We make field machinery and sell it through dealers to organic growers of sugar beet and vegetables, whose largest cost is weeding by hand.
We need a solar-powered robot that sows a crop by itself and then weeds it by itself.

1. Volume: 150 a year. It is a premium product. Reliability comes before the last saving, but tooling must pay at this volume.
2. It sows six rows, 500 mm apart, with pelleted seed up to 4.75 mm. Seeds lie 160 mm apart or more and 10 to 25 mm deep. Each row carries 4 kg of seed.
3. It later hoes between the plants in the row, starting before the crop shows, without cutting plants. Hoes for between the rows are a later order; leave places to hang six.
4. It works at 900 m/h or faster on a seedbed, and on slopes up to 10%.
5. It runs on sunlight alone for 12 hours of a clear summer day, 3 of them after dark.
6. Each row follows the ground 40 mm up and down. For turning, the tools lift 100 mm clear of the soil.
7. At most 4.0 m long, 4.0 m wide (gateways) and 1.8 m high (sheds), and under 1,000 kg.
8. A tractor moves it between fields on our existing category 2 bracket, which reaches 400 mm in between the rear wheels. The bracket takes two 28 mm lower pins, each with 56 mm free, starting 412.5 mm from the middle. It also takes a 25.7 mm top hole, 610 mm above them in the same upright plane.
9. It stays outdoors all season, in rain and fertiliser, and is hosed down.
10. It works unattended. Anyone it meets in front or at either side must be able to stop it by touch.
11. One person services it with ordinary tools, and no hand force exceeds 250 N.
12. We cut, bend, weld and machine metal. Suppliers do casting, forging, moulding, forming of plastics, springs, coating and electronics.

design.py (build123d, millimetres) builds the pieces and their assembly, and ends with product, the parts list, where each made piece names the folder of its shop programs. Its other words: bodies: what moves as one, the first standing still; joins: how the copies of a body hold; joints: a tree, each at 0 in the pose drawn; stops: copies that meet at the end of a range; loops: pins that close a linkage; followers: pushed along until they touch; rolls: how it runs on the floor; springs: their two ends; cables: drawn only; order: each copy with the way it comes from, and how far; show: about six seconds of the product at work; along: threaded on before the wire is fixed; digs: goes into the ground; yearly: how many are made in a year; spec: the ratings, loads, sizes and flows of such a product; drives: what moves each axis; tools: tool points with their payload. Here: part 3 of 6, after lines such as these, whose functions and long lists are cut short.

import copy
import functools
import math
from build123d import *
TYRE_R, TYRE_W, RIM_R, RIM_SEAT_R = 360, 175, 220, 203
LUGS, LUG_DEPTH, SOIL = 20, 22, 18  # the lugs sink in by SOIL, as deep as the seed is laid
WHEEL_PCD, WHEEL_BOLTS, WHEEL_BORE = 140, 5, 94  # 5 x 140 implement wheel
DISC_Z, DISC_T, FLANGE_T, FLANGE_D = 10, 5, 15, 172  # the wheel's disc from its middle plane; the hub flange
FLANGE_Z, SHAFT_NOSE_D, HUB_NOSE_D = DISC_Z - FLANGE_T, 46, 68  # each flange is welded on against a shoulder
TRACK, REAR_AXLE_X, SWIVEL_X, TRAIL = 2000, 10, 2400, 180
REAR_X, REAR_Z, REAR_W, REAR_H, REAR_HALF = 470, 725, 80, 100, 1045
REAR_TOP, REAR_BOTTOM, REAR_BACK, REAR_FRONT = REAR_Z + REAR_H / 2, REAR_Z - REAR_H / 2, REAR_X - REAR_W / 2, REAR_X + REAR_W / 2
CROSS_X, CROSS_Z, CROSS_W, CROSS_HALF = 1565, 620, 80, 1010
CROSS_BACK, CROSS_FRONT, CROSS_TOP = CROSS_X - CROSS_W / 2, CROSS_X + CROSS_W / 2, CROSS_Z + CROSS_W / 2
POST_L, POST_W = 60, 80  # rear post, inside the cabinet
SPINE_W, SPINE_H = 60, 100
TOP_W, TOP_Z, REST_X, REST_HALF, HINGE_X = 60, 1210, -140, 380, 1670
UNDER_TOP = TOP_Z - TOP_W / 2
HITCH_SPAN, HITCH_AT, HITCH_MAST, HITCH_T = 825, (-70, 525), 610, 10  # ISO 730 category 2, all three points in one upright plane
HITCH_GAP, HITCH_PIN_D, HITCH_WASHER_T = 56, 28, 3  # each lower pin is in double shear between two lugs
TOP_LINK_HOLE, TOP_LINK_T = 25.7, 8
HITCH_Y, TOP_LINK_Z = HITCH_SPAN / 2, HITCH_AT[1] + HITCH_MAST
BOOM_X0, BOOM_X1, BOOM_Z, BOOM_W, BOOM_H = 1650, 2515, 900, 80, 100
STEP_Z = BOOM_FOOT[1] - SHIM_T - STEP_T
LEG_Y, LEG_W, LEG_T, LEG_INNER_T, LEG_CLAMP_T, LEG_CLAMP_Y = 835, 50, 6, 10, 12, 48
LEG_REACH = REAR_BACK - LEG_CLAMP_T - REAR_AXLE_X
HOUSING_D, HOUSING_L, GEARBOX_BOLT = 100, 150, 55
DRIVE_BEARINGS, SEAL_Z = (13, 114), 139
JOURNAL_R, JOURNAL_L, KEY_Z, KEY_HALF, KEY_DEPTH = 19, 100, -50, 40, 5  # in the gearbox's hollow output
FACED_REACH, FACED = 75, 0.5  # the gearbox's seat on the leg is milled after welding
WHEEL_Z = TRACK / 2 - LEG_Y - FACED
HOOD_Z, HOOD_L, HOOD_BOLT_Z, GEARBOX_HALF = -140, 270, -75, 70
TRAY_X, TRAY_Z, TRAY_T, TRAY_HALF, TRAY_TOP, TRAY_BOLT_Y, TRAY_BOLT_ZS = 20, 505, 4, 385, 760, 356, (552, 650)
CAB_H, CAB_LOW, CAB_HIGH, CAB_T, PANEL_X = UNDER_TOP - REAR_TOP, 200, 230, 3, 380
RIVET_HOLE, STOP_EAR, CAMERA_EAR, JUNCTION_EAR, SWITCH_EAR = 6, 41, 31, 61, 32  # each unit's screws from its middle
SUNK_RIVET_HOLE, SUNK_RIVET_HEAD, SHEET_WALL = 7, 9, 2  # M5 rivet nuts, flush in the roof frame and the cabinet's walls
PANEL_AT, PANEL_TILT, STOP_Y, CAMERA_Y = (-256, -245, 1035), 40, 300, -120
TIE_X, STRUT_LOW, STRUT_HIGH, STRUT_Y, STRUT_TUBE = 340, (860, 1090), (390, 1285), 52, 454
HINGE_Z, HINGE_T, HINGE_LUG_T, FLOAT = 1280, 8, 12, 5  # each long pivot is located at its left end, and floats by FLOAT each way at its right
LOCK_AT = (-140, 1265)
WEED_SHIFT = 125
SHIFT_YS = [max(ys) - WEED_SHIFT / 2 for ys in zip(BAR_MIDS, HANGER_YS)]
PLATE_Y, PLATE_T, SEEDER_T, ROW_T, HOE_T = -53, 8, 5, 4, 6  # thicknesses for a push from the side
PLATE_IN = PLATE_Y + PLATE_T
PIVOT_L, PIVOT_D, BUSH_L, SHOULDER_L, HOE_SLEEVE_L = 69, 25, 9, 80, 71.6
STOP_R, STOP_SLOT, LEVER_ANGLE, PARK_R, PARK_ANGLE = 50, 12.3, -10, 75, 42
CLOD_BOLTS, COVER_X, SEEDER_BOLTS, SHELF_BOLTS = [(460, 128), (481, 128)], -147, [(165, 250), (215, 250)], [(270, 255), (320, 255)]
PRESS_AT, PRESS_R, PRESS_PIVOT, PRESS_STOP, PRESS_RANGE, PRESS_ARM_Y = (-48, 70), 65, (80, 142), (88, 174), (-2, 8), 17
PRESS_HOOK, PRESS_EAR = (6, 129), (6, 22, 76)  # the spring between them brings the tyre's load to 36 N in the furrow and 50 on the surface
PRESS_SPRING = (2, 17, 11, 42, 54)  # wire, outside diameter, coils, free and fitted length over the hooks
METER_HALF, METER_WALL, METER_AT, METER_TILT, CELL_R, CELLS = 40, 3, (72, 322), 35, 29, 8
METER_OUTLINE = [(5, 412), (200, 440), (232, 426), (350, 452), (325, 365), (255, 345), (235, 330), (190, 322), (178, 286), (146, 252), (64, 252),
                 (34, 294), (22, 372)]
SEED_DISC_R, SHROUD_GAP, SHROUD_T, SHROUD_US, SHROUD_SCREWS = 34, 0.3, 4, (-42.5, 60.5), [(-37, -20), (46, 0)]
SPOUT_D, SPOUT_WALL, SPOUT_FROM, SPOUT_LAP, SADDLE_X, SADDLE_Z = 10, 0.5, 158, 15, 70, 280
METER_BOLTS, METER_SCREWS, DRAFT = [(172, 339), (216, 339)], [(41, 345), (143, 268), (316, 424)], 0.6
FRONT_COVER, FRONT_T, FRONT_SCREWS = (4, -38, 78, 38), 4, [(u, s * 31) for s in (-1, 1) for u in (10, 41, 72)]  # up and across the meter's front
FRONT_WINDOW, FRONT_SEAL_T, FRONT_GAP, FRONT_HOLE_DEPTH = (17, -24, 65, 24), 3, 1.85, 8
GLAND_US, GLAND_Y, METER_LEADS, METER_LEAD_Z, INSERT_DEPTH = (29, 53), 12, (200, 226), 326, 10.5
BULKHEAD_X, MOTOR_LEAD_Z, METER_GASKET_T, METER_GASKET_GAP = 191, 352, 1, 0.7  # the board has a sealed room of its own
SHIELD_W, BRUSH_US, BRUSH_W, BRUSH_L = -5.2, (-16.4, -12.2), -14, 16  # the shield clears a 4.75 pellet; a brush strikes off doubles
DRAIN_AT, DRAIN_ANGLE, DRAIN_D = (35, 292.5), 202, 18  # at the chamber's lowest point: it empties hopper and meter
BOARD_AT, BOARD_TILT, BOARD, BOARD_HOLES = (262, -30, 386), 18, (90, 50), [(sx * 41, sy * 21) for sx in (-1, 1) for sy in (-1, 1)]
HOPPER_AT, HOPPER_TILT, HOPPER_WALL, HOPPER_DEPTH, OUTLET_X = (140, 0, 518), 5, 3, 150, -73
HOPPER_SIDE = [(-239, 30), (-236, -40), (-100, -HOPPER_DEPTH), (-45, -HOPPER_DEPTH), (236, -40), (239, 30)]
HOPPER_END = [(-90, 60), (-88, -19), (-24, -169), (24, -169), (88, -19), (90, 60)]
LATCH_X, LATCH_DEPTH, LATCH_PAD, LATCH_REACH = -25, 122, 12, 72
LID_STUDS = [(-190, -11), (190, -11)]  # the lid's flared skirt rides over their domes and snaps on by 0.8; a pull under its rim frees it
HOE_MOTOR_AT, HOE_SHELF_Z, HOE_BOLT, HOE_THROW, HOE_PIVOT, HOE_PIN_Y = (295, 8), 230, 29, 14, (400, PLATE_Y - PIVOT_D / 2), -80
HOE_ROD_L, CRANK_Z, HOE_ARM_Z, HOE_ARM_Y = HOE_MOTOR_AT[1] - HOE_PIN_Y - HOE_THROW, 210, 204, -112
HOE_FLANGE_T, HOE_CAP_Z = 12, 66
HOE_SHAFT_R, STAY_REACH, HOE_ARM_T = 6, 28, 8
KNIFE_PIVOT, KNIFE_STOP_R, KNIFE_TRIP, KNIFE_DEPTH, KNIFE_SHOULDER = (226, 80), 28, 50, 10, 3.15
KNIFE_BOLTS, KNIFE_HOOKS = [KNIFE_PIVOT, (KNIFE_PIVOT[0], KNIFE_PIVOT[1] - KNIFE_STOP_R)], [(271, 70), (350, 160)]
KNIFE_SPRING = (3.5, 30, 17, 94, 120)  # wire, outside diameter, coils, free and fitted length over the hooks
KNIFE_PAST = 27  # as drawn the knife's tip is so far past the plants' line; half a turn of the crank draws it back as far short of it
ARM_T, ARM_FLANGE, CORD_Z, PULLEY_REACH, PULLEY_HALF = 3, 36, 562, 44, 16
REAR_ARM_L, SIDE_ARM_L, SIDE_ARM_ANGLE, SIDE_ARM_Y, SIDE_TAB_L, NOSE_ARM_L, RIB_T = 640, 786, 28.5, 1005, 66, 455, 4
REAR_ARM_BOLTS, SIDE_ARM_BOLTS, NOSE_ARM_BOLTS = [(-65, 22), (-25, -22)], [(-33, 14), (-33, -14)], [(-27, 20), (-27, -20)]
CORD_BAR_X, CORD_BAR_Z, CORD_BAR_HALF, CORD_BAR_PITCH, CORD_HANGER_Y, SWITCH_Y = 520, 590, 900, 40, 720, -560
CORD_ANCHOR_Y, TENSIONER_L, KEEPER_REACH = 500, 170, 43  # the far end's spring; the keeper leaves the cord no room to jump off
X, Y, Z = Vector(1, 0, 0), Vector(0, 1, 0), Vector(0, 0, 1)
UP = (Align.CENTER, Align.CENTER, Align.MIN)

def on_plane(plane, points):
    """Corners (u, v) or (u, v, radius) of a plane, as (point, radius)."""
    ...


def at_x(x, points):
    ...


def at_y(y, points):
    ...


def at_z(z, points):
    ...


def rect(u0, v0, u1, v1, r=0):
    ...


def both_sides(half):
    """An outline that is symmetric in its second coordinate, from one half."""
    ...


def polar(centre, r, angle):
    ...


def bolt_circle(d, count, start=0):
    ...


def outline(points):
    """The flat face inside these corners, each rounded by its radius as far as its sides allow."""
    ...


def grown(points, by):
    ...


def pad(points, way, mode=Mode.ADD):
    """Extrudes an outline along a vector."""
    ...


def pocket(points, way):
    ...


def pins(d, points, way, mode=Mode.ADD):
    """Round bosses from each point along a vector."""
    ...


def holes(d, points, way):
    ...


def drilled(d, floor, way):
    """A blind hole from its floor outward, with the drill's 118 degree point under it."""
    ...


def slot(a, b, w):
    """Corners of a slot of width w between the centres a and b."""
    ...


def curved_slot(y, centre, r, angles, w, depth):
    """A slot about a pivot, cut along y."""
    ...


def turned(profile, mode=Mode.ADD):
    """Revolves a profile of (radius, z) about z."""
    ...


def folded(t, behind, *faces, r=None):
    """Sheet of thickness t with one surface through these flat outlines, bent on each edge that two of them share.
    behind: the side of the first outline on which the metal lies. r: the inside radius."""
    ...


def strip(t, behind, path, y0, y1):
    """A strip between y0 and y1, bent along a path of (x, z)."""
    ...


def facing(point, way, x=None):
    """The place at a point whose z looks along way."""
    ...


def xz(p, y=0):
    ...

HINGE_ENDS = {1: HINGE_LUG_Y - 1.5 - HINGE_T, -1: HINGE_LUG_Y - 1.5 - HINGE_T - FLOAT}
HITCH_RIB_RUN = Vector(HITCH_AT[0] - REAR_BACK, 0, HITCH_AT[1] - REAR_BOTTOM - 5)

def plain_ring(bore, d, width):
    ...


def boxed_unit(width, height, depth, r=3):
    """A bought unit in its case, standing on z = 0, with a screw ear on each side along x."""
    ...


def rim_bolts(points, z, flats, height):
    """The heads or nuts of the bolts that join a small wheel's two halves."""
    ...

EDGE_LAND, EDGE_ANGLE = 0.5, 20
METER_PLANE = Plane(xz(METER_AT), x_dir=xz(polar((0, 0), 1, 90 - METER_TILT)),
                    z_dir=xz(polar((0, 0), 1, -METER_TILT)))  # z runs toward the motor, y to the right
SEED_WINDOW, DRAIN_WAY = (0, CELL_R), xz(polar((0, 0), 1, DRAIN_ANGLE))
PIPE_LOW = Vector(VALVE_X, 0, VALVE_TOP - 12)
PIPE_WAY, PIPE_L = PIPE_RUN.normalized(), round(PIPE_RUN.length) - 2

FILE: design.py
def make_press_arm():
    reach = Vector(PRESS_STOP) - Vector(PRESS_PIVOT)
    angle, y = math.degrees(math.atan2(reach.Y, reach.X)), PRESS_ARM_Y
    with BuildPart() as part:
        pad(at_y(y, [(104, 165, 10), (104, 189, 10), (70, 189, 10), (60, 162, 20), (-60, 152, 60), (-116, 150, 8), (-152, 200, 6), (-168, 188, 6),
                     (-128, 126, 12), (-85, 118, 15), (-62, 54, 14), (-34, 54, 14), (-12, 122, 15), (92, 124, 14)]), Y * ROW_T)
        pocket(at_y(y, [(-70, 128, 5), (-48, 90, 5), (-28, 130, 5)]), Y * ROW_T)
        holes(16, at_y(y, [PRESS_PIVOT]), Y * ROW_T)
        holes(10.5, at_y(y, [PRESS_AT]), Y * ROW_T)
        holes(6.6, at_y(y, [(-152, 186), (-140, 168)]), Y * ROW_T)  # for weights, which add to the spring on hard soil
        holes(4, at_y(y, [PRESS_HOOK]), Y * ROW_T)
        pocket(at_y(y, rect(-8, 138, -1.5, 144.5)), Y * ROW_T)
        curved_slot(y, PRESS_PIVOT, reach.length, [angle + a for a in PRESS_RANGE], STOP_SLOT, ROW_T)
    return part.part


def coil(wire, outside, coils, free, fitted):
    return plain_ring(outside - 2 * wire, outside, fitted)


def make_press_spring():
    return coil(*PRESS_SPRING)


def make_press_bush():
    with BuildPart() as part:
        step = PRESS_ARM_Y - SEEDER_T / 2
        turned([(6.05, 0.1), (11, 0.1), (11, step), (8.04, step), (8.04, 19.3), (7.5, 19.9), (6.05, 19.9)])
    return part.part


def make_press_tyre():
    with BuildPart() as part:
        turned(both_sides([(PRESS_R - 13, 10), (PRESS_R, 10, 8)]))
    return part.part


def make_press_wheel():
    with BuildPart() as part:
        turned(both_sides([(6.05, 8), (14, 8), (14, 10.5), (PRESS_R - 20, 10.5), (PRESS_R - 13, 8)]))
        for s in (-1, 1):
            holes(13, at_z(s * 10.5, bolt_circle(56, 4)), -Z * s * 4)
            rim_bolts(bolt_circle(56, 4), s * 6.5, 8, s * 3.5)
    return part.part


def make_press_spindle():
    y = PRESS_ARM_Y
    with BuildPart() as part:
        turned([(0, -12), (9, -12), (9, -8.2), (6, -8.2), (6, 8.2), (9, 8.2), (9, y), (5, y), (5, y + 18), (0, y + 18)])
    return part.part


# ================================================================ row unit: hopper and meter
HOPPER_PLANE = Plane(HOPPER_AT, x_dir=xz(polar((0, 0), 1, -HOPPER_TILT)), z_dir=xz(polar((0, 0), 1, 90 - HOPPER_TILT)))
BOARD_PLANE = Plane(BOARD_AT, x_dir=xz(polar((0, 0), 1, BOARD_TILT)), z_dir=Y)


@functools.cache
def hopper_body(grow=0.0):
    """The hopper's closed outer form, grown all round."""
    side, end = grown(at_y(-200, HOPPER_SIDE), grow), grown(at_x(-400, HOPPER_END), grow)
    with BuildPart() as part:
        extrude(side, amount=400, dir=Y)
        extrude(end, amount=800, dir=X, mode=Mode.INTERSECT)
        fillet(part.edges(), 12 + grow)
    return part.part


def latch_plane(s):
    """On the hopper's sloping side, in the hopper's coordinates; x runs up the slope."""
    (y0, z0), (y1, z1) = HOPPER_END[3:5]
    up = Vector(0, s * (y1 - y0), z1 - z0).normalized()
    return Plane((LATCH_X, s * (y0 + (y1 - y0) * (-LATCH_DEPTH - z0) / (z1 - z0)), -LATCH_DEPTH), x_dir=up, z_dir=(0, s * up.Z, -abs(up.Y)))


def lid_stud(s, spot):
    """On the hopper's upright side, in the hopper's coordinates."""
    (y0, z0), (y1, z1) = HOPPER_END[4:]
    return Plane((spot[0], s * (y0 + (y1 - y0) * (spot[1] - z0) / (z1 - z0)), spot[1]), x_dir=X, z_dir=(0, s * (z1 - z0), y0 - y1))


def in_row(plane):
    return Plane(HOPPER_PLANE.location * plane.location)


def make_hopper():
    with BuildPart() as part:
        add(hopper_body())
        add(hopper_body(-HOPPER_WALL), mode=Mode.SUBTRACT)
        split(bisect_by=Plane.XY, keep=Keep.BOTTOM)
        holes(25, at_z(-HOPPER_DEPTH - 1, [(OUTLET_X, 0)]), Z * 6)
        for s in (-1, 1):
            holes(4.5, on_plane(latch_plane(s), [(LATCH_REACH, 0)]), -latch_plane(s).z_dir * 4)
            holes(5.5, [(lid_stud(s, spot).origin, 0) for spot in LID_STUDS], -lid_stud(s, LID_STUDS[0]).z_dir * 4)
    return part.part


LID_T, LID_SKIRT, LID_HALF, LID_FLARE = 2, 24, 96.2, 8


@functools.cache
def lid_body(grow=0.0, low=-LID_SKIRT):
    """The room inside the lid, from its skirt's edge at low."""
    lean = math.tan(math.radians(4))
    (y0, z0), (y1, z1) = HOPPER_END[4:]
    rim = y0 + (y1 - y0) * z0 / (z0 - z1)
    eave = -(LID_HALF - rim) * 30 / (rim - 40)
    across = both_sides([(low, LID_HALF + (eave - low) * math.tan(math.radians(LID_FLARE))), (eave, LID_HALF, 6), (30, 40, 100)])
    along = both_sides([(low - 1, 247 - (low - 1) * lean), (50, 247 - 50 * lean)])
    end, side = grown(at_x(-300, [(p[1], p[0], *p[2:]) for p in across]), grow), grown(at_y(-150, [(p[1], p[0]) for p in along]), grow)
    with BuildPart() as part:
        extrude(end, amount=600, dir=X)
        extrude(side, amount=300, dir=Y, mode=Mode.INTERSECT)
        fillet([e for e in part.edges() if abs(e.center().X) > 200 and e.center().Z > low + 0.1], 8 + grow)
    return part.part


def make_hopper_lid():
    with BuildPart() as part:
        add(lid_body(LID_T, -40))
        add(lid_body(0, -45), mode=Mode.SUBTRACT)
        split(bisect_by=Plane.XY.offset(-LID_SKIRT))
        holes(6, at_y(-110, LID_STUDS), Y * 220)
    return part.part


def drafted(face, way, mode=Mode.ADD):
    """Extrudes a face along way, narrowing by the mould's draft."""
    extrude(face if face.normal_at().dot(way) > 0 else -face, amount=way.length, taper=DRAFT, mode=mode)


def bosses(d, points, way, mode=Mode.ADD):
    with Locations(*[Plane(p, z_dir=way) for p, _ in points]):
        Cone(d / 2, d / 2 - way.length * math.tan(math.radians(DRAFT)), way.length, align=UP, mode=mode)


FRONT_UP = (xz(METER_OUTLINE[3]) - xz(METER_OUTLINE[4])).normalized()
FRONT_WAY = Y.cross(FRONT_UP)
FRONT_PLANE = Plane(xz(METER_OUTLINE[4]), x_dir=FRONT_UP, z_dir=FRONT_WAY)  # its y runs to the right
GLAND_PLANE, GLANDS = FRONT_PLANE.offset(FRONT_GAP + FRONT_T), [(u, -GLAND_Y) for u in GLAND_US]


def in_front_wall(y, u0, u1, depth):
    """A section through the meter's front wall, from outside it to a depth."""
    return outline([(FRONT_PLANE.from_local_coords((u, -y, w)), 0) for u, w, _ in rect(u0, -depth, u1, 1)])


def meter_outline(inset=0):
    return grown(at_y(0, [(*p, 7) for p in METER_OUTLINE]), -inset)


def trough(s, grow):
    """The hopper's seat in the meter's half on side s."""
    with BuildPart() as part:
        drafted(grown(at_y(0, HOPPER_SIDE), grow + 0.9), Y * s * 100)
        extrude(grown(at_x(-400, HOPPER_END), grow), amount=800, dir=X, mode=Mode.INTERSECT)
    return HOPPER_PLANE.location * part.part


def meter_hollow(s):
    """What the mould's core leaves open in the half on side s."""
    deep, inward = METER_HALF - METER_WALL, -Y * s
    on_wall = lambda points: [(xz(p, s * deep), 0) for p in points]
    across = lambda points: outline([(METER_PLANE.from_local_coords((u, -s * deep, w)), 0) for u, w, *_ in points])
    with BuildPart() as part:
        drafted(meter_outline(METER_WALL), -inward * deep)
        drafted(HOPPER_PLANE.location * grown(at_y(s * deep, HOPPER_SIDE), 4.2), inward * (deep + 1), Mode.SUBTRACT)
        drafted(outline(at_y(s * deep, rect(BULKHEAD_X - 1.7, 315, BULKHEAD_X + 1.7, 410))), inward * (deep + 1), Mode.SUBTRACT)
        if s > 0:  # room for the gasket
            pad(at_y(0, rect(BULKHEAD_X - 3, 315, 360, 460)), Y * METER_GASKET_GAP)
        for u0, u1 in ((-36, -24), (41, 52)):  # ribs that hold the meter plate and its shroud
            for w in (-SHROUD_T - 2.3, 3.1):
                drafted(across(rect(u0, w, u1, w + 2.2)), inward * 7, Mode.SUBTRACT)
        bosses(14, on_wall(METER_SCREWS), inward * (deep - 14 * (s < 0)), Mode.SUBTRACT)
        for u, _ in FRONT_SCREWS[:3]:  # ribs for the cover's screws
            drafted(in_front_wall(s * deep, u - 3.2, u + 3.2, FRONT_HOLE_DEPTH + 2.5), inward * 9.5, Mode.SUBTRACT)
        drafted(in_front_wall(0, *FRONT_WINDOW[::2], METER_WALL + 2), -inward * FRONT_WINDOW[3])
        if s < 0:
            (u0, u1), w, floor = BRUSH_US, SHIELD_W, BRUSH_W  # shield over the seed window, with the brush's slot ahead of it
            drafted(across([(12, w), (u1, w), (u1, floor), (u0, floor), (u0, floor + 5), (u0 - 2.2, floor + 5), (u0 - 2.2, floor - 2.2),
                            (u1 + 2.2, floor - 2.2), (u1 + 2.2, w - 2.4), (12, w - 2.4)]), inward * BRUSH_L, Mode.SUBTRACT)
            drafted(outline(at_y(-deep, rect(SADDLE_X - 10, SADDLE_Z - 1.2, SADDLE_X + 10, SADDLE_Z + 1.2))), Y * 22, Mode.SUBTRACT)  # for the spout
            for x in METER_LEADS:  # notches, in which the gasket presses on the leads
                drafted(outline(at_y(0, rect(x - 1.55, METER_LEAD_Z - 8, x + 1.55, METER_LEAD_Z + 10))), -Y * 3)
            drafted(outline(at_y(0, rect(BULKHEAD_X - 4, MOTOR_LEAD_Z - 2.05, BULKHEAD_X + 4, MOTOR_LEAD_Z + 2.05))), -Y * 4)
            bosses(13, on_wall(METER_BOLTS), inward * 11, Mode.SUBTRACT)
            bosses(7, [(Vector(p.X, -deep, p.Z), 0) for p, _ in on_plane(BOARD_PLANE, BOARD_HOLES)], inward * (deep + BOARD_AT[1]), Mode.SUBTRACT)
            bosses(9.5, at_y(-14, METER_SCREWS), Y * 14, Mode.SUBTRACT)
            bosses(2.4, on_plane(BOARD_PLANE, BOARD_HOLES), -Y * 8.5)
            bosses(3.3, at_y(0, METER_SCREWS), -Y * 17)
            pins(6.6, at_y(0, METER_SCREWS), -Y * 2)
        add(trough(s, 0.1))
        pins(26, on_plane(HOPPER_PLANE.offset(-HOPPER_DEPTH - 8), [(OUTLET_X, 0)]), HOPPER_PLANE.z_dir * 10)
        pins(DRAIN_D, [(xz(DRAIN_AT) + DRAIN_WAY * 2, 0)], -DRAIN_WAY * 9)
    return part.part


def make_meter_gasket():  # stuck on the left half's rim round the board's room
    def room(inset):
        with BuildPart() as solid:
            extrude(meter_outline(inset), amount=METER_GASKET_T, dir=Y)
            extrude(HOPPER_PLANE.location * grown(at_y(0, HOPPER_SIDE), 1 + inset), amount=METER_GASKET_T, dir=Y, mode=Mode.SUBTRACT)
            pocket(at_y(0, rect(0, 200, BULKHEAD_X - 1.5 + inset, 500)), Y * METER_GASKET_T)
        return solid.part.solids().sort_by(SortBy.VOLUME)[-1]

    outer, inner = room(0.05), room(METER_WALL)
    with BuildPart() as part:
        add(outer)
        add(inner, mode=Mode.SUBTRACT)
        extrude(in_front_wall(0, *FRONT_WINDOW[::2], METER_WALL + 2), amount=METER_GASKET_T, dir=Y, mode=Mode.SUBTRACT)
    return part.part


def make_meter_cover():  # it carries the glands, and opens the way to the board's plugs
    with BuildPart() as part:
        pad(at_z(0, rect(*FRONT_COVER, 5)), Z * FRONT_T)
        holes(3.3, at_z(0, FRONT_SCREWS), Z * FRONT_T)
        holes(12.2, at_z(0, GLANDS), Z * FRONT_T)
    return part.part


def make_meter_cover_seal():  # squeezed by a third
    with BuildPart() as part:
        extrude(grown(at_z(0, rect(*FRONT_COVER, 5)), -1), amount=FRONT_SEAL_T, dir=-Z)
        pocket(at_z(0, rect(*FRONT_WINDOW, 2)), -Z * FRONT_SEAL_T)
        holes(3.3, at_z(0, FRONT_SCREWS), -Z * FRONT_SEAL_T)
    return part.part

def make_seed_brush():
    (u0, u1), wall = BRUSH_US, METER_HALF - METER_WALL
    with BuildPart() as part:
        pad(at_y(wall, [(u0, BRUSH_W), (u1, BRUSH_W), (u1, BRUSH_W + 4), (u1 - 1, BRUSH_W + 4), (u1 - 0.6, -4.3), (u0 + 0.6, -4.3),
                        (u0 + 1, BRUSH_W + 4), (u0, BRUSH_W + 4)]), -Y * BRUSH_L)
    return part.part


def make_drain_plug():
    r = DRAIN_D / 2
    with BuildPart() as part:
        turned([(0, -1), (r - 2, -1), (r - 2, -6.5), (r - 0.6, -6.5), (r + 0.3, -5.5), (r + 0.3, 1), (r + 3, 1), (r + 3, 3), (3, 3), (3, 10), (6, 11),
                (6, 14), (0, 14)])
    return part.part


def latch_boss(s):
    """The middle of the face that carries the latch."""
    return in_row(latch_plane(s)).origin + Y * s * LATCH_PAD


def meter_half(s):
    """As moulded, before the holes that are drilled."""
    with BuildPart() as wing:
        drafted(meter_outline(), Y * s * 100)
        add(trough(s, 0.1 + METER_WALL), mode=Mode.INTERSECT)
    with BuildPart() as part:
        drafted(meter_outline(), Y * s * METER_HALF)
        drafted(HOPPER_PLANE.location * grown(at_y(s * METER_HALF, HOPPER_SIDE), 1.3), -Y * s * 12, Mode.SUBTRACT)
        add(wing.part)
        bosses(9.5, [(latch_boss(s) - Y * s * 15, 0)], Y * s * 15)
        add(meter_hollow(s), mode=Mode.SUBTRACT)
        bosses(3.25, [(latch_boss(s), 0)], -Y * s * 11, Mode.SUBTRACT)
        bosses(9, at_y(s * METER_HALF, METER_SCREWS), -Y * s * (METER_HALF - (17 if s < 0 else METER_WALL)), Mode.SUBTRACT)
        if s < 0:
            bosses(6.6, at_y(-METER_HALF, METER_BOLTS), Y * 11, Mode.SUBTRACT)
        else:
            pins(6.4, at_y(0, METER_SCREWS), -Y * 1.8)
            holes(4.2, at_y(-2, METER_SCREWS), Y * (METER_WALL + 2))
    return part.part


def front_holes(s):
    """Where the cover's screws enter the half on side s."""
    return on_plane(FRONT_PLANE, [(u, v) for u, v in FRONT_SCREWS if v * s < 0])


def drill_front(s):
    for spot, _ in front_holes(s):
        drilled(2.4, spot - FRONT_WAY * FRONT_HOLE_DEPTH, FRONT_WAY * FRONT_HOLE_DEPTH)


def make_right_meter_half():
    with BuildPart() as part:
        add(meter_half(-1))
        holes(SPOUT_D + 0.1, [(PIPE_LOW + PIPE_WAY * 170, 0)], PIPE_WAY * 42)
        for spot in METER_BOLTS:
            drilled(7, xz(spot, INSERT_DEPTH - METER_HALF), -Y * INSERT_DEPTH)
        drill_front(-1)
    return part.part


def make_left_meter_half():
    with BuildPart() as part:
        add(meter_half(1))
        drill_front(1)
    return part.part


def make_meter_plate():
    half = METER_HALF - METER_WALL - 0.1
    with BuildPart() as part:
        pad(at_z(0, rect(-46.3, -half, 66.1, half, 2)), Z * 3)
        holes(22.2, at_z(0, [(0, 0)]), Z * 3)
        holes(8, at_z(0, [SEED_WINDOW]), Z * 3)
        holes(3, at_z(0, SHROUD_SCREWS), Z * 3)
        with Locations(*[Plane((x, y, 0), z_dir=-Z) for x, y in bolt_circle(32, 4, 45)]):
            CounterSinkHole(1.7, 3.4, counter_sink_angle=90)
    return part.part


def make_meter_shroud():  # the disc lies flush in it, so that its rim can't nip a pellet against the walls
    half = METER_HALF - METER_WALL - 0.1
    with BuildPart() as part:
        pad(at_z(0, rect(SHROUD_US[0], -half, SHROUD_US[1], half, 2)), -Z * SHROUD_T)
        holes(2 * (SEED_DISC_R + SHROUD_GAP), at_z(0, [(0, 0)]), -Z * SHROUD_T)
        with Locations(*[Plane((u, v, -SHROUD_T), z_dir=-Z) for u, v in SHROUD_SCREWS]):
            CounterSinkHole(1.7, 3.4, counter_sink_angle=90)
    return part.part


def make_meter_motor():
    with BuildPart() as part:
        turned([(4.05, 1), (11, 1), (11, 3), (19, 3), (19, 40), (0, 40), (0, 20.2), (4.05, 20.2)])
        pad(at_z(40, rect(-21, -21, 21, 21, 5)), Z * 34)
        holes(3, at_z(3, bolt_circle(32, 4, 45)), Z * 8)
    return part.part


def make_meter_shaft():
    with BuildPart() as part:
        turned([(0, -15), (3.5, -15), (4, -14.5), (4, 20), (0, 20)])
        pocket(at_z(-15, rect(3, -4, 5, 4)), Z * 14)
    return part.part


def make_seed_disc():
    with BuildPart() as part:
        turned([(4.5, -0.2), (SEED_DISC_R, -0.2), (SEED_DISC_R, -4.2), (13, -4.2), (13, -14), (12, -15), (4.02, -15), (4.02, -0.7)])
        holes(5, at_z(0, bolt_circle(2 * CELL_R, CELLS)), -Z * 5)
        holes(4, at_x(0, [(0, -10)]), X * 14)
    return part.part


def make_row_board():  # varnished; its lamp is for service, with the cover off; its parts and plugs aren't drawn
    with BuildPart() as part:
        pad(at_z(0, rect(-BOARD[0] / 2, -BOARD[1] / 2, BOARD[0] / 2, BOARD[1] / 2)), Z * 1.6)
        holes(3.2, at_z(0, BOARD_HOLES), Z * 1.6)
    return part.part


def make_toggle_latch():
    plane, x = in_row(latch_plane(1)), LATCH_REACH
    seat = plane.to_local_coords(latch_boss(1))
    foot = Plane(seat, x_dir=Y.cross(seat), z_dir=seat)
    sole = [(p.X, p.Z) for p in (foot.from_local_coords((u, 0, w)) for u, w in ((7, 2), (-7, 2), (-7, 0), (7, 0)))]
    with BuildPart() as part:
        pad(at_y(-8, [*sole, (44, 7), (x - 16, 0), (x + 8, 0), (x + 8, 2), (x - 15, 2), (46, 9), (40, 17, 2), (18, 17, 3)]), Y * 16)
        pocket(at_z(0, rect(46, -5, x - 14, 5)), Z * 20)
        holes(4.2, at_z(0, [(x, 0)]), Z * 2)
        holes(4.2, [(seat, 0)], foot.z_dir * 2)
    return part.part


# ================================================================ row unit: in-row hoe
HOE_BOLTS = rect(-HOE_BOLT, -HOE_BOLT, HOE_BOLT, HOE_BOLT)


def make_hoe_shelf():
    (x, y), z = HOE_MOTOR_AT, HOE_SHELF_Z - ROW_T
    with BuildPart() as part:
        folded(ROW_T, Z, at_z(z, [(x - 45, PLATE_IN), (x + 45, PLATE_IN), (x + 45, y + 42, 8), (x - 45, y + 42, 8)]),
               at_y(PLATE_IN, [(x - 45, z), (x + 45, z), (x + 45, 272, 8), (x - 45, 272, 8)]))
        holes(30.3, at_z(z, [HOE_MOTOR_AT]), Z * ROW_T)
        holes(5, at_z(z, [(x + u, y + v) for u, v, _ in HOE_BOLTS]), Z * ROW_T)
        holes(8.5, at_y(PLATE_IN, SHELF_BOLTS), Y * ROW_T)
    return part.part


def make_hoe_motor():
    with BuildPart() as part:
        pad(at_z(0, rect(-38, -38, 38, 38, 7)), Z * 105)
        chamfer(part.edges().group_by(Axis.Z)[-1], 3)
        for z in (HOE_FLANGE_T + 4, HOE_CAP_Z):  # seams of its flange and cap
            pocket(at_z(z, rect(-40, -40, 40, 40)), Z * 0.6)
            pad(at_z(z, rect(-37.4, -37.4, 37.4, 37.4, 7)), Z * 0.6)
        for x, y, _ in rect(-HOE_BOLT - 5, -HOE_BOLT - 5, HOE_BOLT + 5, HOE_BOLT + 5):  # flutes for its screws
            pocket(at_z(HOE_FLANGE_T, rect(x - 11, y - 11, x + 11, y + 11, 6)), Z * 100)
        pins(30, at_z(0, [(0, 0)]), -Z * 2)
        pins(15, at_x(38, [(0, 85)]), X * 14)
        holes(2 * HOE_SHAFT_R + 0.1, at_z(-2, [(0, 0)]), Z * 32.2)
        holes(5.5, at_z(0, HOE_BOLTS), Z * HOE_FLANGE_T)
    return part.part


def make_hoe_shaft():
    with BuildPart() as part:
        turned([(0, -19.5), (HOE_SHAFT_R - 0.5, -19.5), (HOE_SHAFT_R - 0.01, -19), (HOE_SHAFT_R - 0.01, 30), (0, 30)])
        pocket(at_z(-20, rect(HOE_SHAFT_R - 2.5, -2, HOE_SHAFT_R, 2)), Z * 12.5)
    return part.part


def make_crank_key():
    with BuildPart() as part:
        pad(at_z(-19.5, rect(HOE_SHAFT_R - 2.5, -2, HOE_SHAFT_R + 1.5, 2)), Z * 12)
    return part.part


def crank_blank():
    with BuildPart() as part:
        pad(at_z(0, both_sides([(16, 13, 5), (-8, 13, 10), (-HOE_THROW - 9, 9, 9)])), Z * 10)
        holes(2 * HOE_SHAFT_R, at_z(0, [(0, 0)]), Z * 10)
        holes(6, at_z(0, [(-HOE_THROW, 0)]), Z * 10)
        holes(5, at_x(16, [(0, 5)]), -X * 16)
    return part.part


def make_hoe_crank():
    with BuildPart() as part:  # DIN 6885 keyway
        add(crank_blank())
        pocket(at_z(0, rect(0, -2, HOE_SHAFT_R + 1.8, 2)), Z * 10)
    return part.part


def make_hoe_rod():
    with BuildPart() as part:
        pad(at_z(0, slot((0, 0), (0, -HOE_ROD_L), 22)), Z * 5)
        holes(8.2, at_z(0, [(0, 0), (0, -HOE_ROD_L)]), Z * 5)
    return part.part


def make_hoe_arm():
    (x, y), z, side, pin = HOE_PIVOT, HOE_ARM_Z, HOE_ARM_Y, HOE_MOTOR_AT[0]
    with BuildPart() as part:
        top = at_z(z, [(282, side), (345, side), (x + 12, y - STAY_REACH - 4, 4), (x + 12, y + 11, 11), (x - 2.6, y + 11, 11),
                       (pin + 30, HOE_PIN_Y + 4, 30), (282, HOE_PIN_Y + 12, 10)])
        folded(HOE_ARM_T, -Z, top, at_y(side, [(282, z), (345, z), (345, 178, 5), (366, 171, 11), (359, 143, 11), (328, 164, 6), (246, 92, 20),
                                               (246, 36, 8), (206, 36, 8), (206, 104, 20), (276, 168, 20)]))
        holes(10, at_z(z, [HOE_PIVOT]), -Z * HOE_ARM_T)
        holes(6, at_z(z, [(pin, HOE_PIN_Y)]), -Z * HOE_ARM_T)
        holes(8, at_y(side, KNIFE_BOLTS), Y * HOE_ARM_T)
        holes(7, at_y(side, KNIFE_HOOKS[1:]), Y * HOE_ARM_T)
    return part.part


def make_hoe_stay():  # it holds the pivot's upper end
    with BuildPart() as part:
        lug = at_z(SHOULDER_L, [(-16, -STAY_REACH), (11, -STAY_REACH), (11, 11, 11), (-11, 11, 11)])
        folded(HOE_T, -Z, lug, at_y(-STAY_REACH, [(-16, SHOULDER_L), (11, SHOULDER_L), (11, 0), (-50, 0), (-50, 8, 4), (-16, 60, 8)]))
        holes(12.1, at_z(SHOULDER_L, [(0, 0)]), -Z * HOE_T)
    return part.part


KNIFE_T, KNIFE_ANGLE, KNIFE_EDGE, KNIFE_RUN_OUT = 3, 30, [(205, -WEED_SHIFT - KNIFE_PAST), (242, -121)], 4


def knife_blank():  # the blade points away from the carrier, under the arm's end
    y, z = HOE_ARM_Y + HOE_ARM_T + KNIFE_T, SOIL - KNIFE_DEPTH
    with BuildPart() as part:
        shank = at_y(y, [(210, z), (242, z), (242, 34, 10), (280, 62, 8), (280, 78, 8), (250, 78, 10), (240, 96, 10), (210, 96, 6)])
        folded(KNIFE_T, -Y, shank, at_z(z, [(210, y), (242, y), *KNIFE_EDGE[::-1], (190, -140, 3), (210, y - 17, 10)]), r=6)
        holes(10.2, at_y(y, [KNIFE_PIVOT]), -Y * KNIFE_T)
        curved_slot(y - KNIFE_T, KNIFE_PIVOT, KNIFE_STOP_R, (-90, KNIFE_TRIP - 90), 10.2, KNIFE_T)
        holes(6, at_y(y, KNIFE_HOOKS[:1]), -Y * KNIFE_T)
    return part.part


def make_knife_spring():
    return coil(*KNIFE_SPRING)


def make_hoe_knife():
    z = SOIL - KNIFE_DEPTH
    with BuildPart() as part:
        add(knife_blank())
        edge = Plane((*KNIFE_EDGE[0], z), x_dir=Z.cross(Vector(KNIFE_EDGE[1]) - Vector(KNIFE_EDGE[0])),
                     z_dir=Vector(KNIFE_EDGE[0]) - Vector(KNIFE_EDGE[1])).offset(8)
        run = (KNIFE_T - EDGE_LAND) / math.tan(math.radians(KNIFE_ANGLE))
        bevel = [(0, EDGE_LAND), (run, KNIFE_T), (run, KNIFE_T + 1), (-2, KNIFE_T + 1), (-2, EDGE_LAND)]
        pocket([(edge.origin + edge.x_dir * u + Z * v, 0) for u, v in bevel], -edge.z_dir * (8 + math.dist(*KNIFE_EDGE) + KNIFE_RUN_OUT))
    return part.part


# ================================================================ safety arms
def safety_arm(top, bottom, toe, windows, metal, flange, tab=None, start=10):
    """A web along x between two edges, flanged on each slope and pierced between the given x. metal, flange: their sides in y."""
    def height(edge, x):
        (x0, z0), (x1, z1) = next((a, b) for a, b in zip(edge, edge[1:]) if x <= b[0])
        return z0 + (z1 - z0) * (x - x0) / (x1 - x0), math.hypot(1, (z1 - z0) / (x1 - x0))

    def rim(edge):
        points, folds = [edge[0]], []
        for a, b in zip(edge, edge[1:]):
            way = (Vector(b) - Vector(a)).normalized()
            p, q = Vector(a) + way * (start if a is edge[0] else 12), Vector(b) - way * 12
            points += [(p.X, p.Y), (q.X, q.Y)]
            folds.append([*at_y(0, points[-2:]), *at_y(flange * ARM_FLANGE, [(q.X, q.Y, 6), (p.X, p.Y, 6)])])
        return points, folds

    (upper, upper_folds), (lower, lower_folds) = rim(top), rim(bottom)
    folded(ARM_T, Y * metal, at_y(0, [*upper, *toe, *lower[::-1]]), *upper_folds, *lower_folds, *([tab] if tab else []))
    for x0, x1 in windows:
        edge = [(x, height(e, x)[0] + s * 17 * height(e, x)[1], 14) for e, s, xs in ((top, -1, (x0, x1)), (bottom, 1, (x1, x0))) for x in xs]
        pocket(at_y(0, edge), Y * metal * ARM_T)


def arm_toe(x, z):
    return [(x, z + 13), (x, z - 13)]


def rear_arm(s):
    tip = CORD_Z - REAR_Z
    with BuildPart() as part:
        safety_arm([(-90, 62), (REAR_ARM_L, tip + 23)], [(-90, -36), (REAR_ARM_L, tip - 23)], arm_toe(REAR_ARM_L, tip),
                   [(45 + 112 * k, 132 + 112 * k) for k in range(5)], s, s)
        holes(9, at_y(0, REAR_ARM_BOLTS), Y * s * ARM_T)
    return part.part


def make_left_rear_arm():
    return rear_arm(-1)


def make_right_rear_arm():
    return rear_arm(1)


def side_arm(s):
    tip, (u, v) = CORD_Z - CROSS_Z, polar((0, 0), 1, SIDE_ARM_ANGLE)
    root = Plane((0, 0, 0), x_dir=(u, -s * v, 0), z_dir=(v, s * u, 0))
    with BuildPart() as part:
        tab = [(root.x_dir * x + Z * z, r) for x, z, r in ((0, 38, 0), (0, -38, 0), (-SIDE_TAB_L, -38, 6), (-SIDE_TAB_L, 38, 6))]
        safety_arm([(0, 38), (SIDE_ARM_L, tip + 21)], [(0, -38), (SIDE_ARM_L, tip - 21)], arm_toe(SIDE_ARM_L, tip),
                   [(70 + 92 * k, 140 + 92 * k) for k in range(7)], s, -s, tab=tab, start=45)
        holes(9, [(root.x_dir * x + Z * z, 0) for x, z in SIDE_ARM_BOLTS], root.z_dir * ARM_T)
    return part.part


def make_left_side_arm():
    return side_arm(-1)


def make_right_side_arm():
    return side_arm(1)


def make_side_arm_rib():  # it bridges the bend at the arm's root
    knee = (ARM_T * math.tan(math.radians(SIDE_ARM_ANGLE / 2)), ARM_T)
    heel = polar(knee, SIDE_TAB_L - 4, 180 - SIDE_ARM_ANGLE)
    with BuildPart() as part:
        pad(at_z(-RIB_T / 2, [(*knee, 8), (158, ARM_T), (158, ARM_T + 6), (0, 40, 40), polar(heel, 8, 90 - SIDE_ARM_ANGLE), heel]), Z * RIB_T)
    return part.part


def make_nose_arm_rib():
    with BuildPart() as part:
        pad(at_z(-RIB_T / 2, [(0, 6), (6, 0), (100, 0), (100, 6), (14, 34), (0, 34)]), Z * RIB_T)
    return part.part


NOSE_WEB_Y, NOSE_TOP = -5, [(0, 46), (262, -50), (NOSE_ARM_L - 6, CORD_Z - BOOM_Z + 38)]


def make_knee_strap():  # it joins the nose arm's two top flanges
    knee = Vector(NOSE_TOP[1])
    ends = [knee + (Vector(p) - knee).normalized() * 42 for p in NOSE_TOP[::2]]
    with BuildPart() as part:
        strip(ARM_T, Z, [(p.X, p.Y) for p in (ends[0], knee, ends[1])], 9, ARM_FLANGE - 4)
    return part.part


def make_nose_arm():
    tip = CORD_Z - BOOM_Z
    with BuildPart() as part:
        tab = at_x(0, [(0, 46), (0, -46), (-36, -46, 4), (-36, 46, 4)])
        safety_arm(NOSE_TOP, [(0, -46), (222, -128), (NOSE_ARM_L - 50, tip - 14)],
                   [*arm_toe(NOSE_ARM_L, tip), (NOSE_ARM_L - 40, tip - 13, 10)], [(40, 120), (140, 215), (268, 325), (340, 395)], 1, 1, tab=tab,
                   start=22)
        holes(9, at_x(0, [(y - NOSE_WEB_Y, z) for y, z in NOSE_ARM_BOLTS]), -X * ARM_T)
    return part.part


def make_pulley_fork():
    tip = PULLEY_REACH + KEEPER_REACH
    with BuildPart() as part:
        ear = at_z(-PULLEY_HALF, [(0, 22), (0, -22), (PULLEY_REACH + 15, -15, 15), (PULLEY_REACH + 15, 15, 15)])
        keeper = [at_z(PULLEY_HALF, [(0, 22), (0, -22), (tip, -8), (tip, 8)]),
                  at_x(tip, [(-8, PULLEY_HALF), (8, PULLEY_HALF), (6, -10, 4), (-6, -10, 4)])]
        folded(2, X, at_x(0, rect(-22, -PULLEY_HALF, 22, PULLEY_HALF)), ear, *keeper)
        holes(8.5, at_z(-PULLEY_HALF, [(PULLEY_REACH, 0)]), Z * 2 * PULLEY_HALF)
    return part.part


def make_cord_pulley():
    with BuildPart() as part:
        turned(both_sides([(6.1, 13.4), (12, 13.4), (14, 11), (38, 11, 3), (38, 5), (32, 2.4, 2)]))
    return part.part


def make_cord_tensioner():  # its nuts set the switch's pretension, and its spring takes up heat and stretch
    with BuildPart() as part:
        turned([(0, -35), (3.5, -35), (4, -34.5), (4, 45), (11, 45), (11, TENSIONER_L - 30), (5, TENSIONER_L - 26),
                (5, TENSIONER_L), (0, TENSIONER_L)])
    return part.part


def make_cord_switch():
    with BuildPart() as part:
        add(boxed_unit(52, 44, 95, 6))
        pins(14, at_x(26, [(0, 80)]), X * 30)
    return part.part


# ================================================================ standard parts
HEX = {4: (7, 2.8, 3.2, 5), 5: (8, 3.5, 4.7, 6.3), 6: (10, 4, 5.2, 7), 8: (13, 5.3, 6.8, 9.2), 10: (16, 6.4, 8.4, 11.4), 12: (18, 7.5, 10.8, 14.4),
       14: (21, 8.8, 12.8, 17), 16: (24, 10, 14.8, 19.6), 20: (30, 12.5, 18, 24)}  # flats, head, nut, with insert
COARSE = {3: 0.5, 4: 0.7, 5: 0.8, 6: 1, 8: 1.25, 10: 1.5, 12: 1.75, 14: 2, 16: 2, 20: 2.5}


def shank(d, length):
    turned([(0, 0), (d / 2, 0), (d / 2, 0.5 - length), (d / 2 - 0.5, -length), (0, -length)])


def hexagon(flats, z, height, mode=Mode.ADD):
    pad(at_z(z, bolt_circle(flats / math.cos(math.pi / 6), 6)), Z * height, mode)


def make_bolt(d, length):
    with BuildPart() as part:
        hexagon(HEX[d][0], 0, HEX[d][1])
        shank(d, length)
    return part.part


def make_nut(d):
    flats, _, height, top = HEX[d]
    with BuildPart() as part:
        hexagon(flats, 0, height)
        turned([(0, height), (0.47 * flats, height), (0.4 * flats, top), (0, top)])
        holes(d, at_z(0, [(0, 0)]), Z * top)
    return part.part


def make_thin_nut(d):
    with BuildPart() as part:
        hexagon(HEX[d][0], 0, d / 2)
        holes(d, at_z(0, [(0, 0)]), Z * d)
    return part.part


def make_flange_nut(d):
    with BuildPart() as part:
        hexagon(HEX[d][0], 0, d)
        pins(2.37 * d, at_z(0, [(0, 0)]), Z * 1.2)
        holes(d, at_z(0, [(0, 0)]), Z * d)
    return part.part


def make_dome_nut(d):
    flats = HEX[d][0]
    with BuildPart() as part:
        hexagon(flats, 0, 0.8 * d)
        turned([(0, 0.8 * d), (flats / 2 - 0.2, 0.8 * d), (flats / 2 - 0.2, 2 * d, flats / 2 - 0.3), (0, 2 * d)])
        holes(d, at_z(0, [(0, 0)]), Z * 1.2 * d)
    return part.part


def make_rivet_nut():  # without the bulge that is upset behind the wall
    with BuildPart() as part:
        turned([(2.4, 0.5), (3.5, 0.5), (3.5, 0), (RIVET_HOLE / 2, 0), (RIVET_HOLE / 2, -11), (2, -11), (2, -4), (2.4, -4)])
    return part.part


def make_sunk_rivet_nut():  # without the bulge that is upset behind the wall
    r, head = SUNK_RIVET_HOLE / 2, SUNK_RIVET_HEAD / 2
    with BuildPart() as part:
        turned([(2.6, 0), (head, 0), (r, r - head), (r, -12), (2.5, -12), (2.5, -5), (2.6, -5)])
    return part.part


def make_button_screw(d, length):
    r, h = {4: 3.8, 5: 4.75, 6: 5.25, 8: 7}[d], 0.55 * d
    with BuildPart() as part:
        turned([(0, 0), (r, 0), (r, 0.25 * h), (0.75 * r, 0.7 * h), (0.42 * r, h), (0, h)])
        hexagon(0.6 * d, 0.3 * h, h, Mode.SUBTRACT)
        shank(d, length)
    return part.part


def make_cap_screw(d, length):
    with BuildPart() as part:
        turned([(0, 0), (0.85 * d, 0), (0.85 * d, 0.9 * d), (0.77 * d, d), (0, d)])
        hexagon(0.8 * d, d / 2, d, Mode.SUBTRACT)
        shank(d, length)
    return part.part


def make_sunk_screw(d, length):
    with BuildPart() as part:
        turned([(0, 0), (1.12 * d, 0), (d / 2, -0.62 * d), (d / 2, -length), (0, -length)])
    return part.part


def make_tapping_screw(d, length):
    with BuildPart() as part:
        turned([(0, 0.83 * d), (0.63 * d, 0.83 * d), (0.95 * d, 0.45 * d), (0.95 * d, 0), (d / 2, 0), (d / 2, 0.8 * d - length), (0.1 * d, -length),
                (0, -length)])
    return part.part


def make_stud(d, length):
    with BuildPart() as part:
        shank(d, length)
    return part.part


def make_shoulder_screw(d, length, thread, tail, head, high):
    with BuildPart() as part:
        turned([(0, high), (head / 2 - 0.6, high), (head / 2, high - 0.6), (head / 2, 0), (d / 2 - 0.02, 0), (d / 2 - 0.02, -length),
                (thread / 2, -length), (thread / 2, -length - tail), (0, -length - tail)])
        hexagon(d / 2, 0.4 * high, high, Mode.SUBTRACT)
    return part.part


def make_u_bolt(d, span, length):
    """Square U-bolt with an inside span; its crown bears at z = 0, its legs point to +z."""
    x = (span + d) / 2
    with BuildPart() as part:
        with BuildLine(Plane.XZ):
            FilletPolyline((-x, length), (-x, -d / 2), (x, -d / 2), (x, length), radius=d / 2 + 3)
        with BuildSketch(Plane.XY.offset(length)):
            with Locations((-x, 0)):
                Circle(d / 2)
        sweep()
    return part.part


def make_gland():
    with BuildPart() as part:
        hexagon(15, 0, 3.5)
        turned([(3.3, -8), (6, -8), (6, 5.5), (8.4, 5.5), (8.4, 16), (6, 22), (3.3, 22)])
        holes(6.6, at_z(0, [(0, 0)]), Z * 4)
    return part.part


def make_gland_nut():
    with BuildPart() as part:
        hexagon(17, 0, 4)
        holes(12, at_z(0, [(0, 0)]), Z * 4)
    return part.part


def make_insert():
    with BuildPart() as part:
        turned(rect(3, -10, 3.5, 0))
    return part.part


def make_roof_buffer():
    with BuildPart() as part:
        turned([(0, 0), (15, 0), (15, -10, 2), (0, -10)])
    return part.part


# ================================================================ where each copy stands, what it moves with, and in which order it goes on
# Weldments are pickled, and each screw that has no lock nut gets threadlocker; neither is listed as a step
places, bodies, joins = {}, {"frame": []}, []


class Bench:
    """Copies that are put together in order, in coordinates of their own."""

    def __init__(self, name, body="frame", base=Location()):
        self.name, self.body, self.base, self.steps = name, body, base, []

    def point(self, p):
        return (self.base * Pos(p)).position

    def way(self, v):
        return self.point(v) - self.base.position

    def way_in(self, way, travel):
        """From one side, or along a list of moves from its place outward."""
        if not any("put" in step for step in self.steps):
            return {}
        return {"path": [self.way(move) for move in way]} if isinstance(way, list) else {"from": self.way(way).normalized(), "travel": travel}

    def put(self, piece, *spots, way=Z, body=None, travel=300):
        """One step; way is the side that the copies come from, or None to go in with the step before."""
        names = []
        for spot in spots or [Location()]:
            places.setdefault(piece, []).append(self.base * (spot if isinstance(spot, Location) else Pos(spot)))
            names.append(f"{piece}-{len(places[piece])}")
        bodies.setdefault(body or self.body, []).extend(names)
        if way is None:
            self.steps[-1]["put"] += names
        else:
            self.steps.append({"put": list(names), **self.way_in(way, travel)})
        return names if len(names) > 1 else names[0]

    def weld(self, others, piece, *spots, **how):
        names = self.put(piece, *spots, **how)
        joins.extend([name, other, "weld"] for name in listed(names) for other in listed(others))
        return names

    def press(self, other, piece, *spots, **how):
        names = self.put(piece, *spots, **how)
        joins.extend([name, other, "press"] for name in listed(names))
        return names

    def screws(self, piece, points, way, grip=None, body=None, then=None):
        """Screws that come from way and bear at the points; with grip, each gets its nut so far behind. then: the move before they are set in."""
        points, size = [p[0] if isinstance(p, tuple) and len(p) == 2 else Vector(p) for p in points], piece.split()[-1].split("x")
        travel = float(size[1]) + 20
        names = self.put(piece, *[facing(p, way) for p in points], way=[way * travel, then] if then else way, body=body, travel=travel)
        if grip:
            self.nuts(SHOULDER_THREADS.get(piece, size[0]), [p - way * grip for p in points], -way, body)
        return names

    def nuts(self, size, points, way, body=None):
        return self.put(f"Nut {size}", *[facing(p, way) for p in points], way=way, body=body, travel=35)

    def jammed_pin(self, point, way, t, body=None, then=None, aside=(), length=10):
        """A shoulder screw in a tapped plate of thickness t, locked by a thin nut behind it. aside: the nut's way round."""
        self.screws(f"Shoulder screw 12x{length}", [point], way, body=body, then=then)
        self.put("Thin nut M10", facing(point - way * (length + t), -way), way=[-way * 14, *aside, -Z * 200], body=body)

    def by_ears(self, piece, spot, wall, reach, ear=3, come=None, knob=None):
        """A unit whose two ears, at reach along its x, are screwed to rivet nuts in the wall. knob: a second part of it, and its place."""
        plane = Plane(spot)
        feet, way = [p for p, _ in on_plane(plane, [(-reach, 0), (reach, 0)])], plane.z_dir
        joins.extend([nut, wall, "crimp"] for nut in self.put("Rivet nut", *[facing(p, way) for p in feet], way=way, travel=20))
        self.put(piece, spot, way=[way * 2, come] if come else way)
        if knob:
            self.put(*knob, way=None)
        self.screws("Button screw M4x16", [p + way * ear for p in feet], way)

    def rivet_nuts(self, wall, points, way):
        """Flush M5 nuts, set from way."""
        names = self.put("Sunk rivet nut", *[facing(p, way) for p, _ in points], way=way, travel=20)
        joins.extend([name, wall, "crimp"] for name in listed(names))

    def spring(self, piece, length, start, end, way):
        """A tension spring, hooked in two holes; each is a body and a point."""
        run = end[1] - start[1]
        name = self.put(piece, facing(start[1] + run.normalized() * (run.length - length) / 2, run), way=way, body=end[0], travel=60)
        springs.append({"copy": name, "from": [start[0], self.point(start[1])], "to": [end[0], self.point(end[1])]})

    def grommets(self, walls, points, way, piece="Grommet"):
        names = self.put(piece, *[facing(p, way) for p in points], way=way, travel=40)
        joins.extend([name, wall, "snap"] for name, wall in zip(listed(names), walls))

    def u_bolts(self, piece, points, way, across, span, grip, over=None):
        """over: a group that comes from below and is pushed over their legs."""
        self.put(piece, *[facing(p, way, across) for p in points], way=-way, travel=grip + 40)
        if over:
            self.fit(over, [way * 20, -Z * 500])
        self.nuts(piece.split()[-1].split("x")[0], [p + way * grip + across * s * span / 2 for p in points for s in (-1, 1)], way)

    def fit(self, group, way=Z, travel=800):
        self.steps += [{"group": group.name, "steps": group.steps}, {"put": ["@" + group.name], **self.way_in(way, travel)}]


def listed(names):
    return [names] if isinstance(names, str) else list(names)


SHOULDER_THREADS = {f"Shoulder screw 12x{length}": "M10" for length in (10, 20, 80)}
SIDES, PIVOT_SHOULDERS = {-1: "right", 1: "left"}, {-1: 10 + 2 * FLOAT, 1: 10}
joints, stops, loops, followers, springs, drives, tools, rolling, digs = ([] for _ in range(9))


def joint(name, on, at, axis, kind="hinge", **more):
    """A joint that moves the body of its own name."""
    joints.append({"name": name, "type": kind, "on": on, "moves": name, "at": at, "axis": axis, **more})


def stopped(name, limits, *pair):
    stops.extend({"joint": name, "at": at, "between": list(pair)} for at in limits)


def weld_frame():
    b = Bench("main frame")
    rear = b.put("Rear beam", (REAR_X, 0, REAR_Z))
    post = b.weld(rear, "Rear post", (REAR_BACK + POST_L / 2, 0, REAR_TOP))
    spine = b.weld([post, rear], "Spine", (REAR_BACK + POST_L, 0, REAR_TOP + SPINE_H / 2), way=X)
    front = b.weld(spine, "Front post", (CROSS_X, 0, CROSS_TOP), way=X)
    cross = b.weld(front, "Cross member", (CROSS_X, 0, CROSS_Z), way=-Z)
    b.weld([spine, front], "Front gusset", (CROSS_BACK, 0, REAR_TOP), way=-Z)
    b.weld([spine, rear], "Rear gusset", (REAR_FRONT - 2.25, 0, REAR_TOP), way=X)  # it lies against the beam's round corner
    b.weld(rear, "Battery hanger", *[(0, s * TRAY_BOLT_Y, 0) for s in SIDES], way=-Z)
    for s in SIDES:
        lugs = b.weld(rear, "Hitch lug", *[(0, s * y, 0) for y in (HITCH_Y - HITCH_T / 2, HITCH_Y + HITCH_GAP + HITCH_T / 2)], way=-Z)
        slope = HITCH_RIB_RUN.normalized()
        rib = Plane(Vector(REAR_BACK - 0.8, s * HITCH_Y, REAR_BOTTOM + 15), x_dir=slope, z_dir=slope.cross(Y * s))
        b.weld([rear, *lugs], "Hitch rib", rib.offset(-2.5).location, way=-X)
    hangers = b.weld(rear, "Cord hanger", *[(0, s * CORD_HANGER_Y, 0) for s in SIDES], way=-Z)
    hangers.append(b.weld(rear, "Cord anchor", (0, CORD_ANCHOR_Y, 0), way=-Z))
    b.weld(hangers, "Cord bar", (CORD_BAR_X, 0, CORD_BAR_Z), way=X)
    bracket = b.weld(front, "Boom bracket", (CROSS_FRONT, 0, BOOM_Z + BOOM_H / 2), way=X)
    b.weld([front, bracket], "Bracket cheek", (CROSS_FRONT, 0, BOOM_Z + BOOM_H / 2), way=X)
    step = b.weld(cross, "Boom step", (CROSS_FRONT, 0, STEP_Z), way=X)
    b.weld([cross, step], "Step gusset", *[(CROSS_FRONT, s * 27, STEP_Z) for s in SIDES], way=-Z)
    b.weld(cross, "Shift fork", *[(0, y, 0) for y in SHIFT_YS], way=-Z)
    floor = b.weld([rear, post], "Cabinet floor", (0, 0, REAR_TOP), way=-X)
    ceiling = b.weld(post, "Cabinet roof", (0, 0, UNDER_TOP - CAB_T), way=-X)
    for s, side in SIDES.items():
        b.weld([floor, ceiling], f"{side.title()} cabinet wall", (0, 0, REAR_TOP), way=Y * s)
    b.weld([floor, ceiling], "Mounting plate", (PANEL_X, 0, 0), way=-X)
    top = b.weld([post, front, ceiling], "Top beam", (REST_X + TOP_W / 2, 0, TOP_Z))  # the cabinet's roof doubles the wall that has the cable holes
    rest = b.weld(top, "Rest tube", (REST_X, 0, TOP_Z), way=-X)
    hinge = b.weld(top, "Hinge tube", (HINGE_X, 0, TOP_Z), way=X)
    for s in SIDES:
        b.weld(hinge, "Hinge plate", (HINGE_X, s * (HINGE_ENDS[s] + HINGE_T / 2), HINGE_Z), way=Y * s)
    b.weld(top, "Strut bracket", xz(STRUT_LOW), way=-Z, travel=100)
    b.weld(top, "Top link fork", *[(HITCH_AT[0], s * (TOP_W + TOP_LINK_T) / 2, TOP_LINK_Z) for s in SIDES], way=-Z)
    b.weld(rest, "Panel bracket", PANEL_AT, way=-X)
    b.weld(rest, "Lock lug", (LOCK_AT[0], 1, TOP_Z + TOP_W / 2))
    return b


def bearing(b, name, spot, way, seat, shaft_body, seat_body):
    """Both rings of a bearing in one step; the outer one is pressed into its seat."""
    outer = b.press(seat, f"{name} outer ring", spot, way=way, body=seat_body, travel=160)
    return b.put(f"{name} inner ring", spot, way=None, body=shaft_body), outer


def fit_wheel(b, body, middle, way):
    """Rim and tyre, bolted to the flange of the body; way looks outward."""
    wheel, spot = Bench(body + " with tyre", body, b.base), facing(middle, way, X)
    wheel.put("Rim", spot)
    tyre = wheel.put("Tyre", facing(middle, -Y, X), way=None)
    b.fit(wheel, way, 300)
    b.screws("Wheel bolt M14x22", on_plane(Plane(spot).offset(DISC_Z + DISC_T), bolt_circle(WHEEL_PCD, WHEEL_BOLTS)), way, body=body)
    rolling.append([body, tyre])

def build_drive(s):
    side = SIDES[s]
    wheel, out = f"{side} wheel", Y * s
    base = Pos(REAR_AXLE_X, s * (LEG_Y + LEG_W / 2), TYRE_R)
    axle = Plane(-out * (LEG_W / 2 - FACED), x_dir=-X * s, z_dir=out)
    at = lambda z: axle.offset(z).location
    leg = Bench(f"{side} leg", base=base)
    inner = leg.put("Inner leg plate" if s > 0 else "Right inner leg plate", -out * (LEG_W - LEG_INNER_T) / 2)
    housing = leg.weld(inner, "Bearing housing", at(0), way=out)
    strips = [leg.weld(inner, piece, out * (LEG_INNER_T - LEG_T) / 2, way=out) for piece in ("Upper leg strip", "Lower leg strip")]
    outer = leg.weld([*strips, housing], "Outer leg plate", out * (LEG_W - LEG_T) / 2, way=out)
    leg.weld([inner, outer], "Leg clamp", (LEG_REACH + LEG_CLAMP_T, 0, REAR_Z - TYRE_R), way=X)
    b = Bench(f"{side} drive", base=base)
    b.fit(leg)
    bearing(b, "Wheel bearing", at(DRIVE_BEARINGS[1]), out, housing, wheel, "frame")
    b.press(housing, "Shaft seal", at(SEAL_Z), way=out, travel=60)
    spindle = Bench(f"{side} wheel shaft", wheel, base)
    shaft = spindle.put("Wheel shaft", at(0))
    spindle.weld(shaft, "Rear flange", at(WHEEL_Z + FLANGE_Z) * Rot(0, 0, 90 + 90 * s), way=out)
    b.fit(spindle, out)
    bearing(b, "Wheel bearing", at(DRIVE_BEARINGS[0]), -out, housing, wheel, "frame")
    b.put("Lock nut", at(DRIVE_BEARINGS[0] - 9), way=-out, body=wheel, travel=140)
    b.put("Shaft key", at(KEY_Z), body=wheel, travel=30)
    case = b.put("Drive gearbox", at(0), way=-out, travel=160)
    output = b.put("Drive output", at(0), way=None, body=wheel)
    b.put("Drive motor", at(0) * Rot(0, 0, 90 + 90 * s), way=None)
    b.put("Drive brake", at(0), way=None)
    b.screws("Bolt M10x25", on_plane(axle.offset(-14), rect(-GEARBOX_BOLT, -GEARBOX_BOLT, GEARBOX_BOLT, GEARBOX_BOLT)), -out)
    b.put("Drive hood", axle.offset(HOOD_Z).origin)
    b.screws("Bolt M8x16", [axle.offset(HOOD_BOLT_Z).origin + Vector(k * 25, 0, GEARBOX_HALF + 2) for k in SIDES], Z)
    robot.fit(b, -X)
    robot.u_bolts("U-bolt M12x100", [Vector(REAR_FRONT, s * (LEG_Y + LEG_W / 2) + k * LEG_CLAMP_Y, REAR_Z) for k in SIDES], -X, Z, REAR_H + 12,
                  REAR_W + LEG_CLAMP_T)
    fit_wheel(robot, wheel, Vector(REAR_AXLE_X, s * TRACK / 2, TYRE_R), out)
    joint(wheel, "frame", (REAR_AXLE_X, s * TRACK / 2, TYRE_R), Y)
    drives.append({"joint": wheel, "by": [case, output], "rated": 430, "peak": 800, "speed": 45, "brake": True})  # 1.27 N m x 400 x 0.85
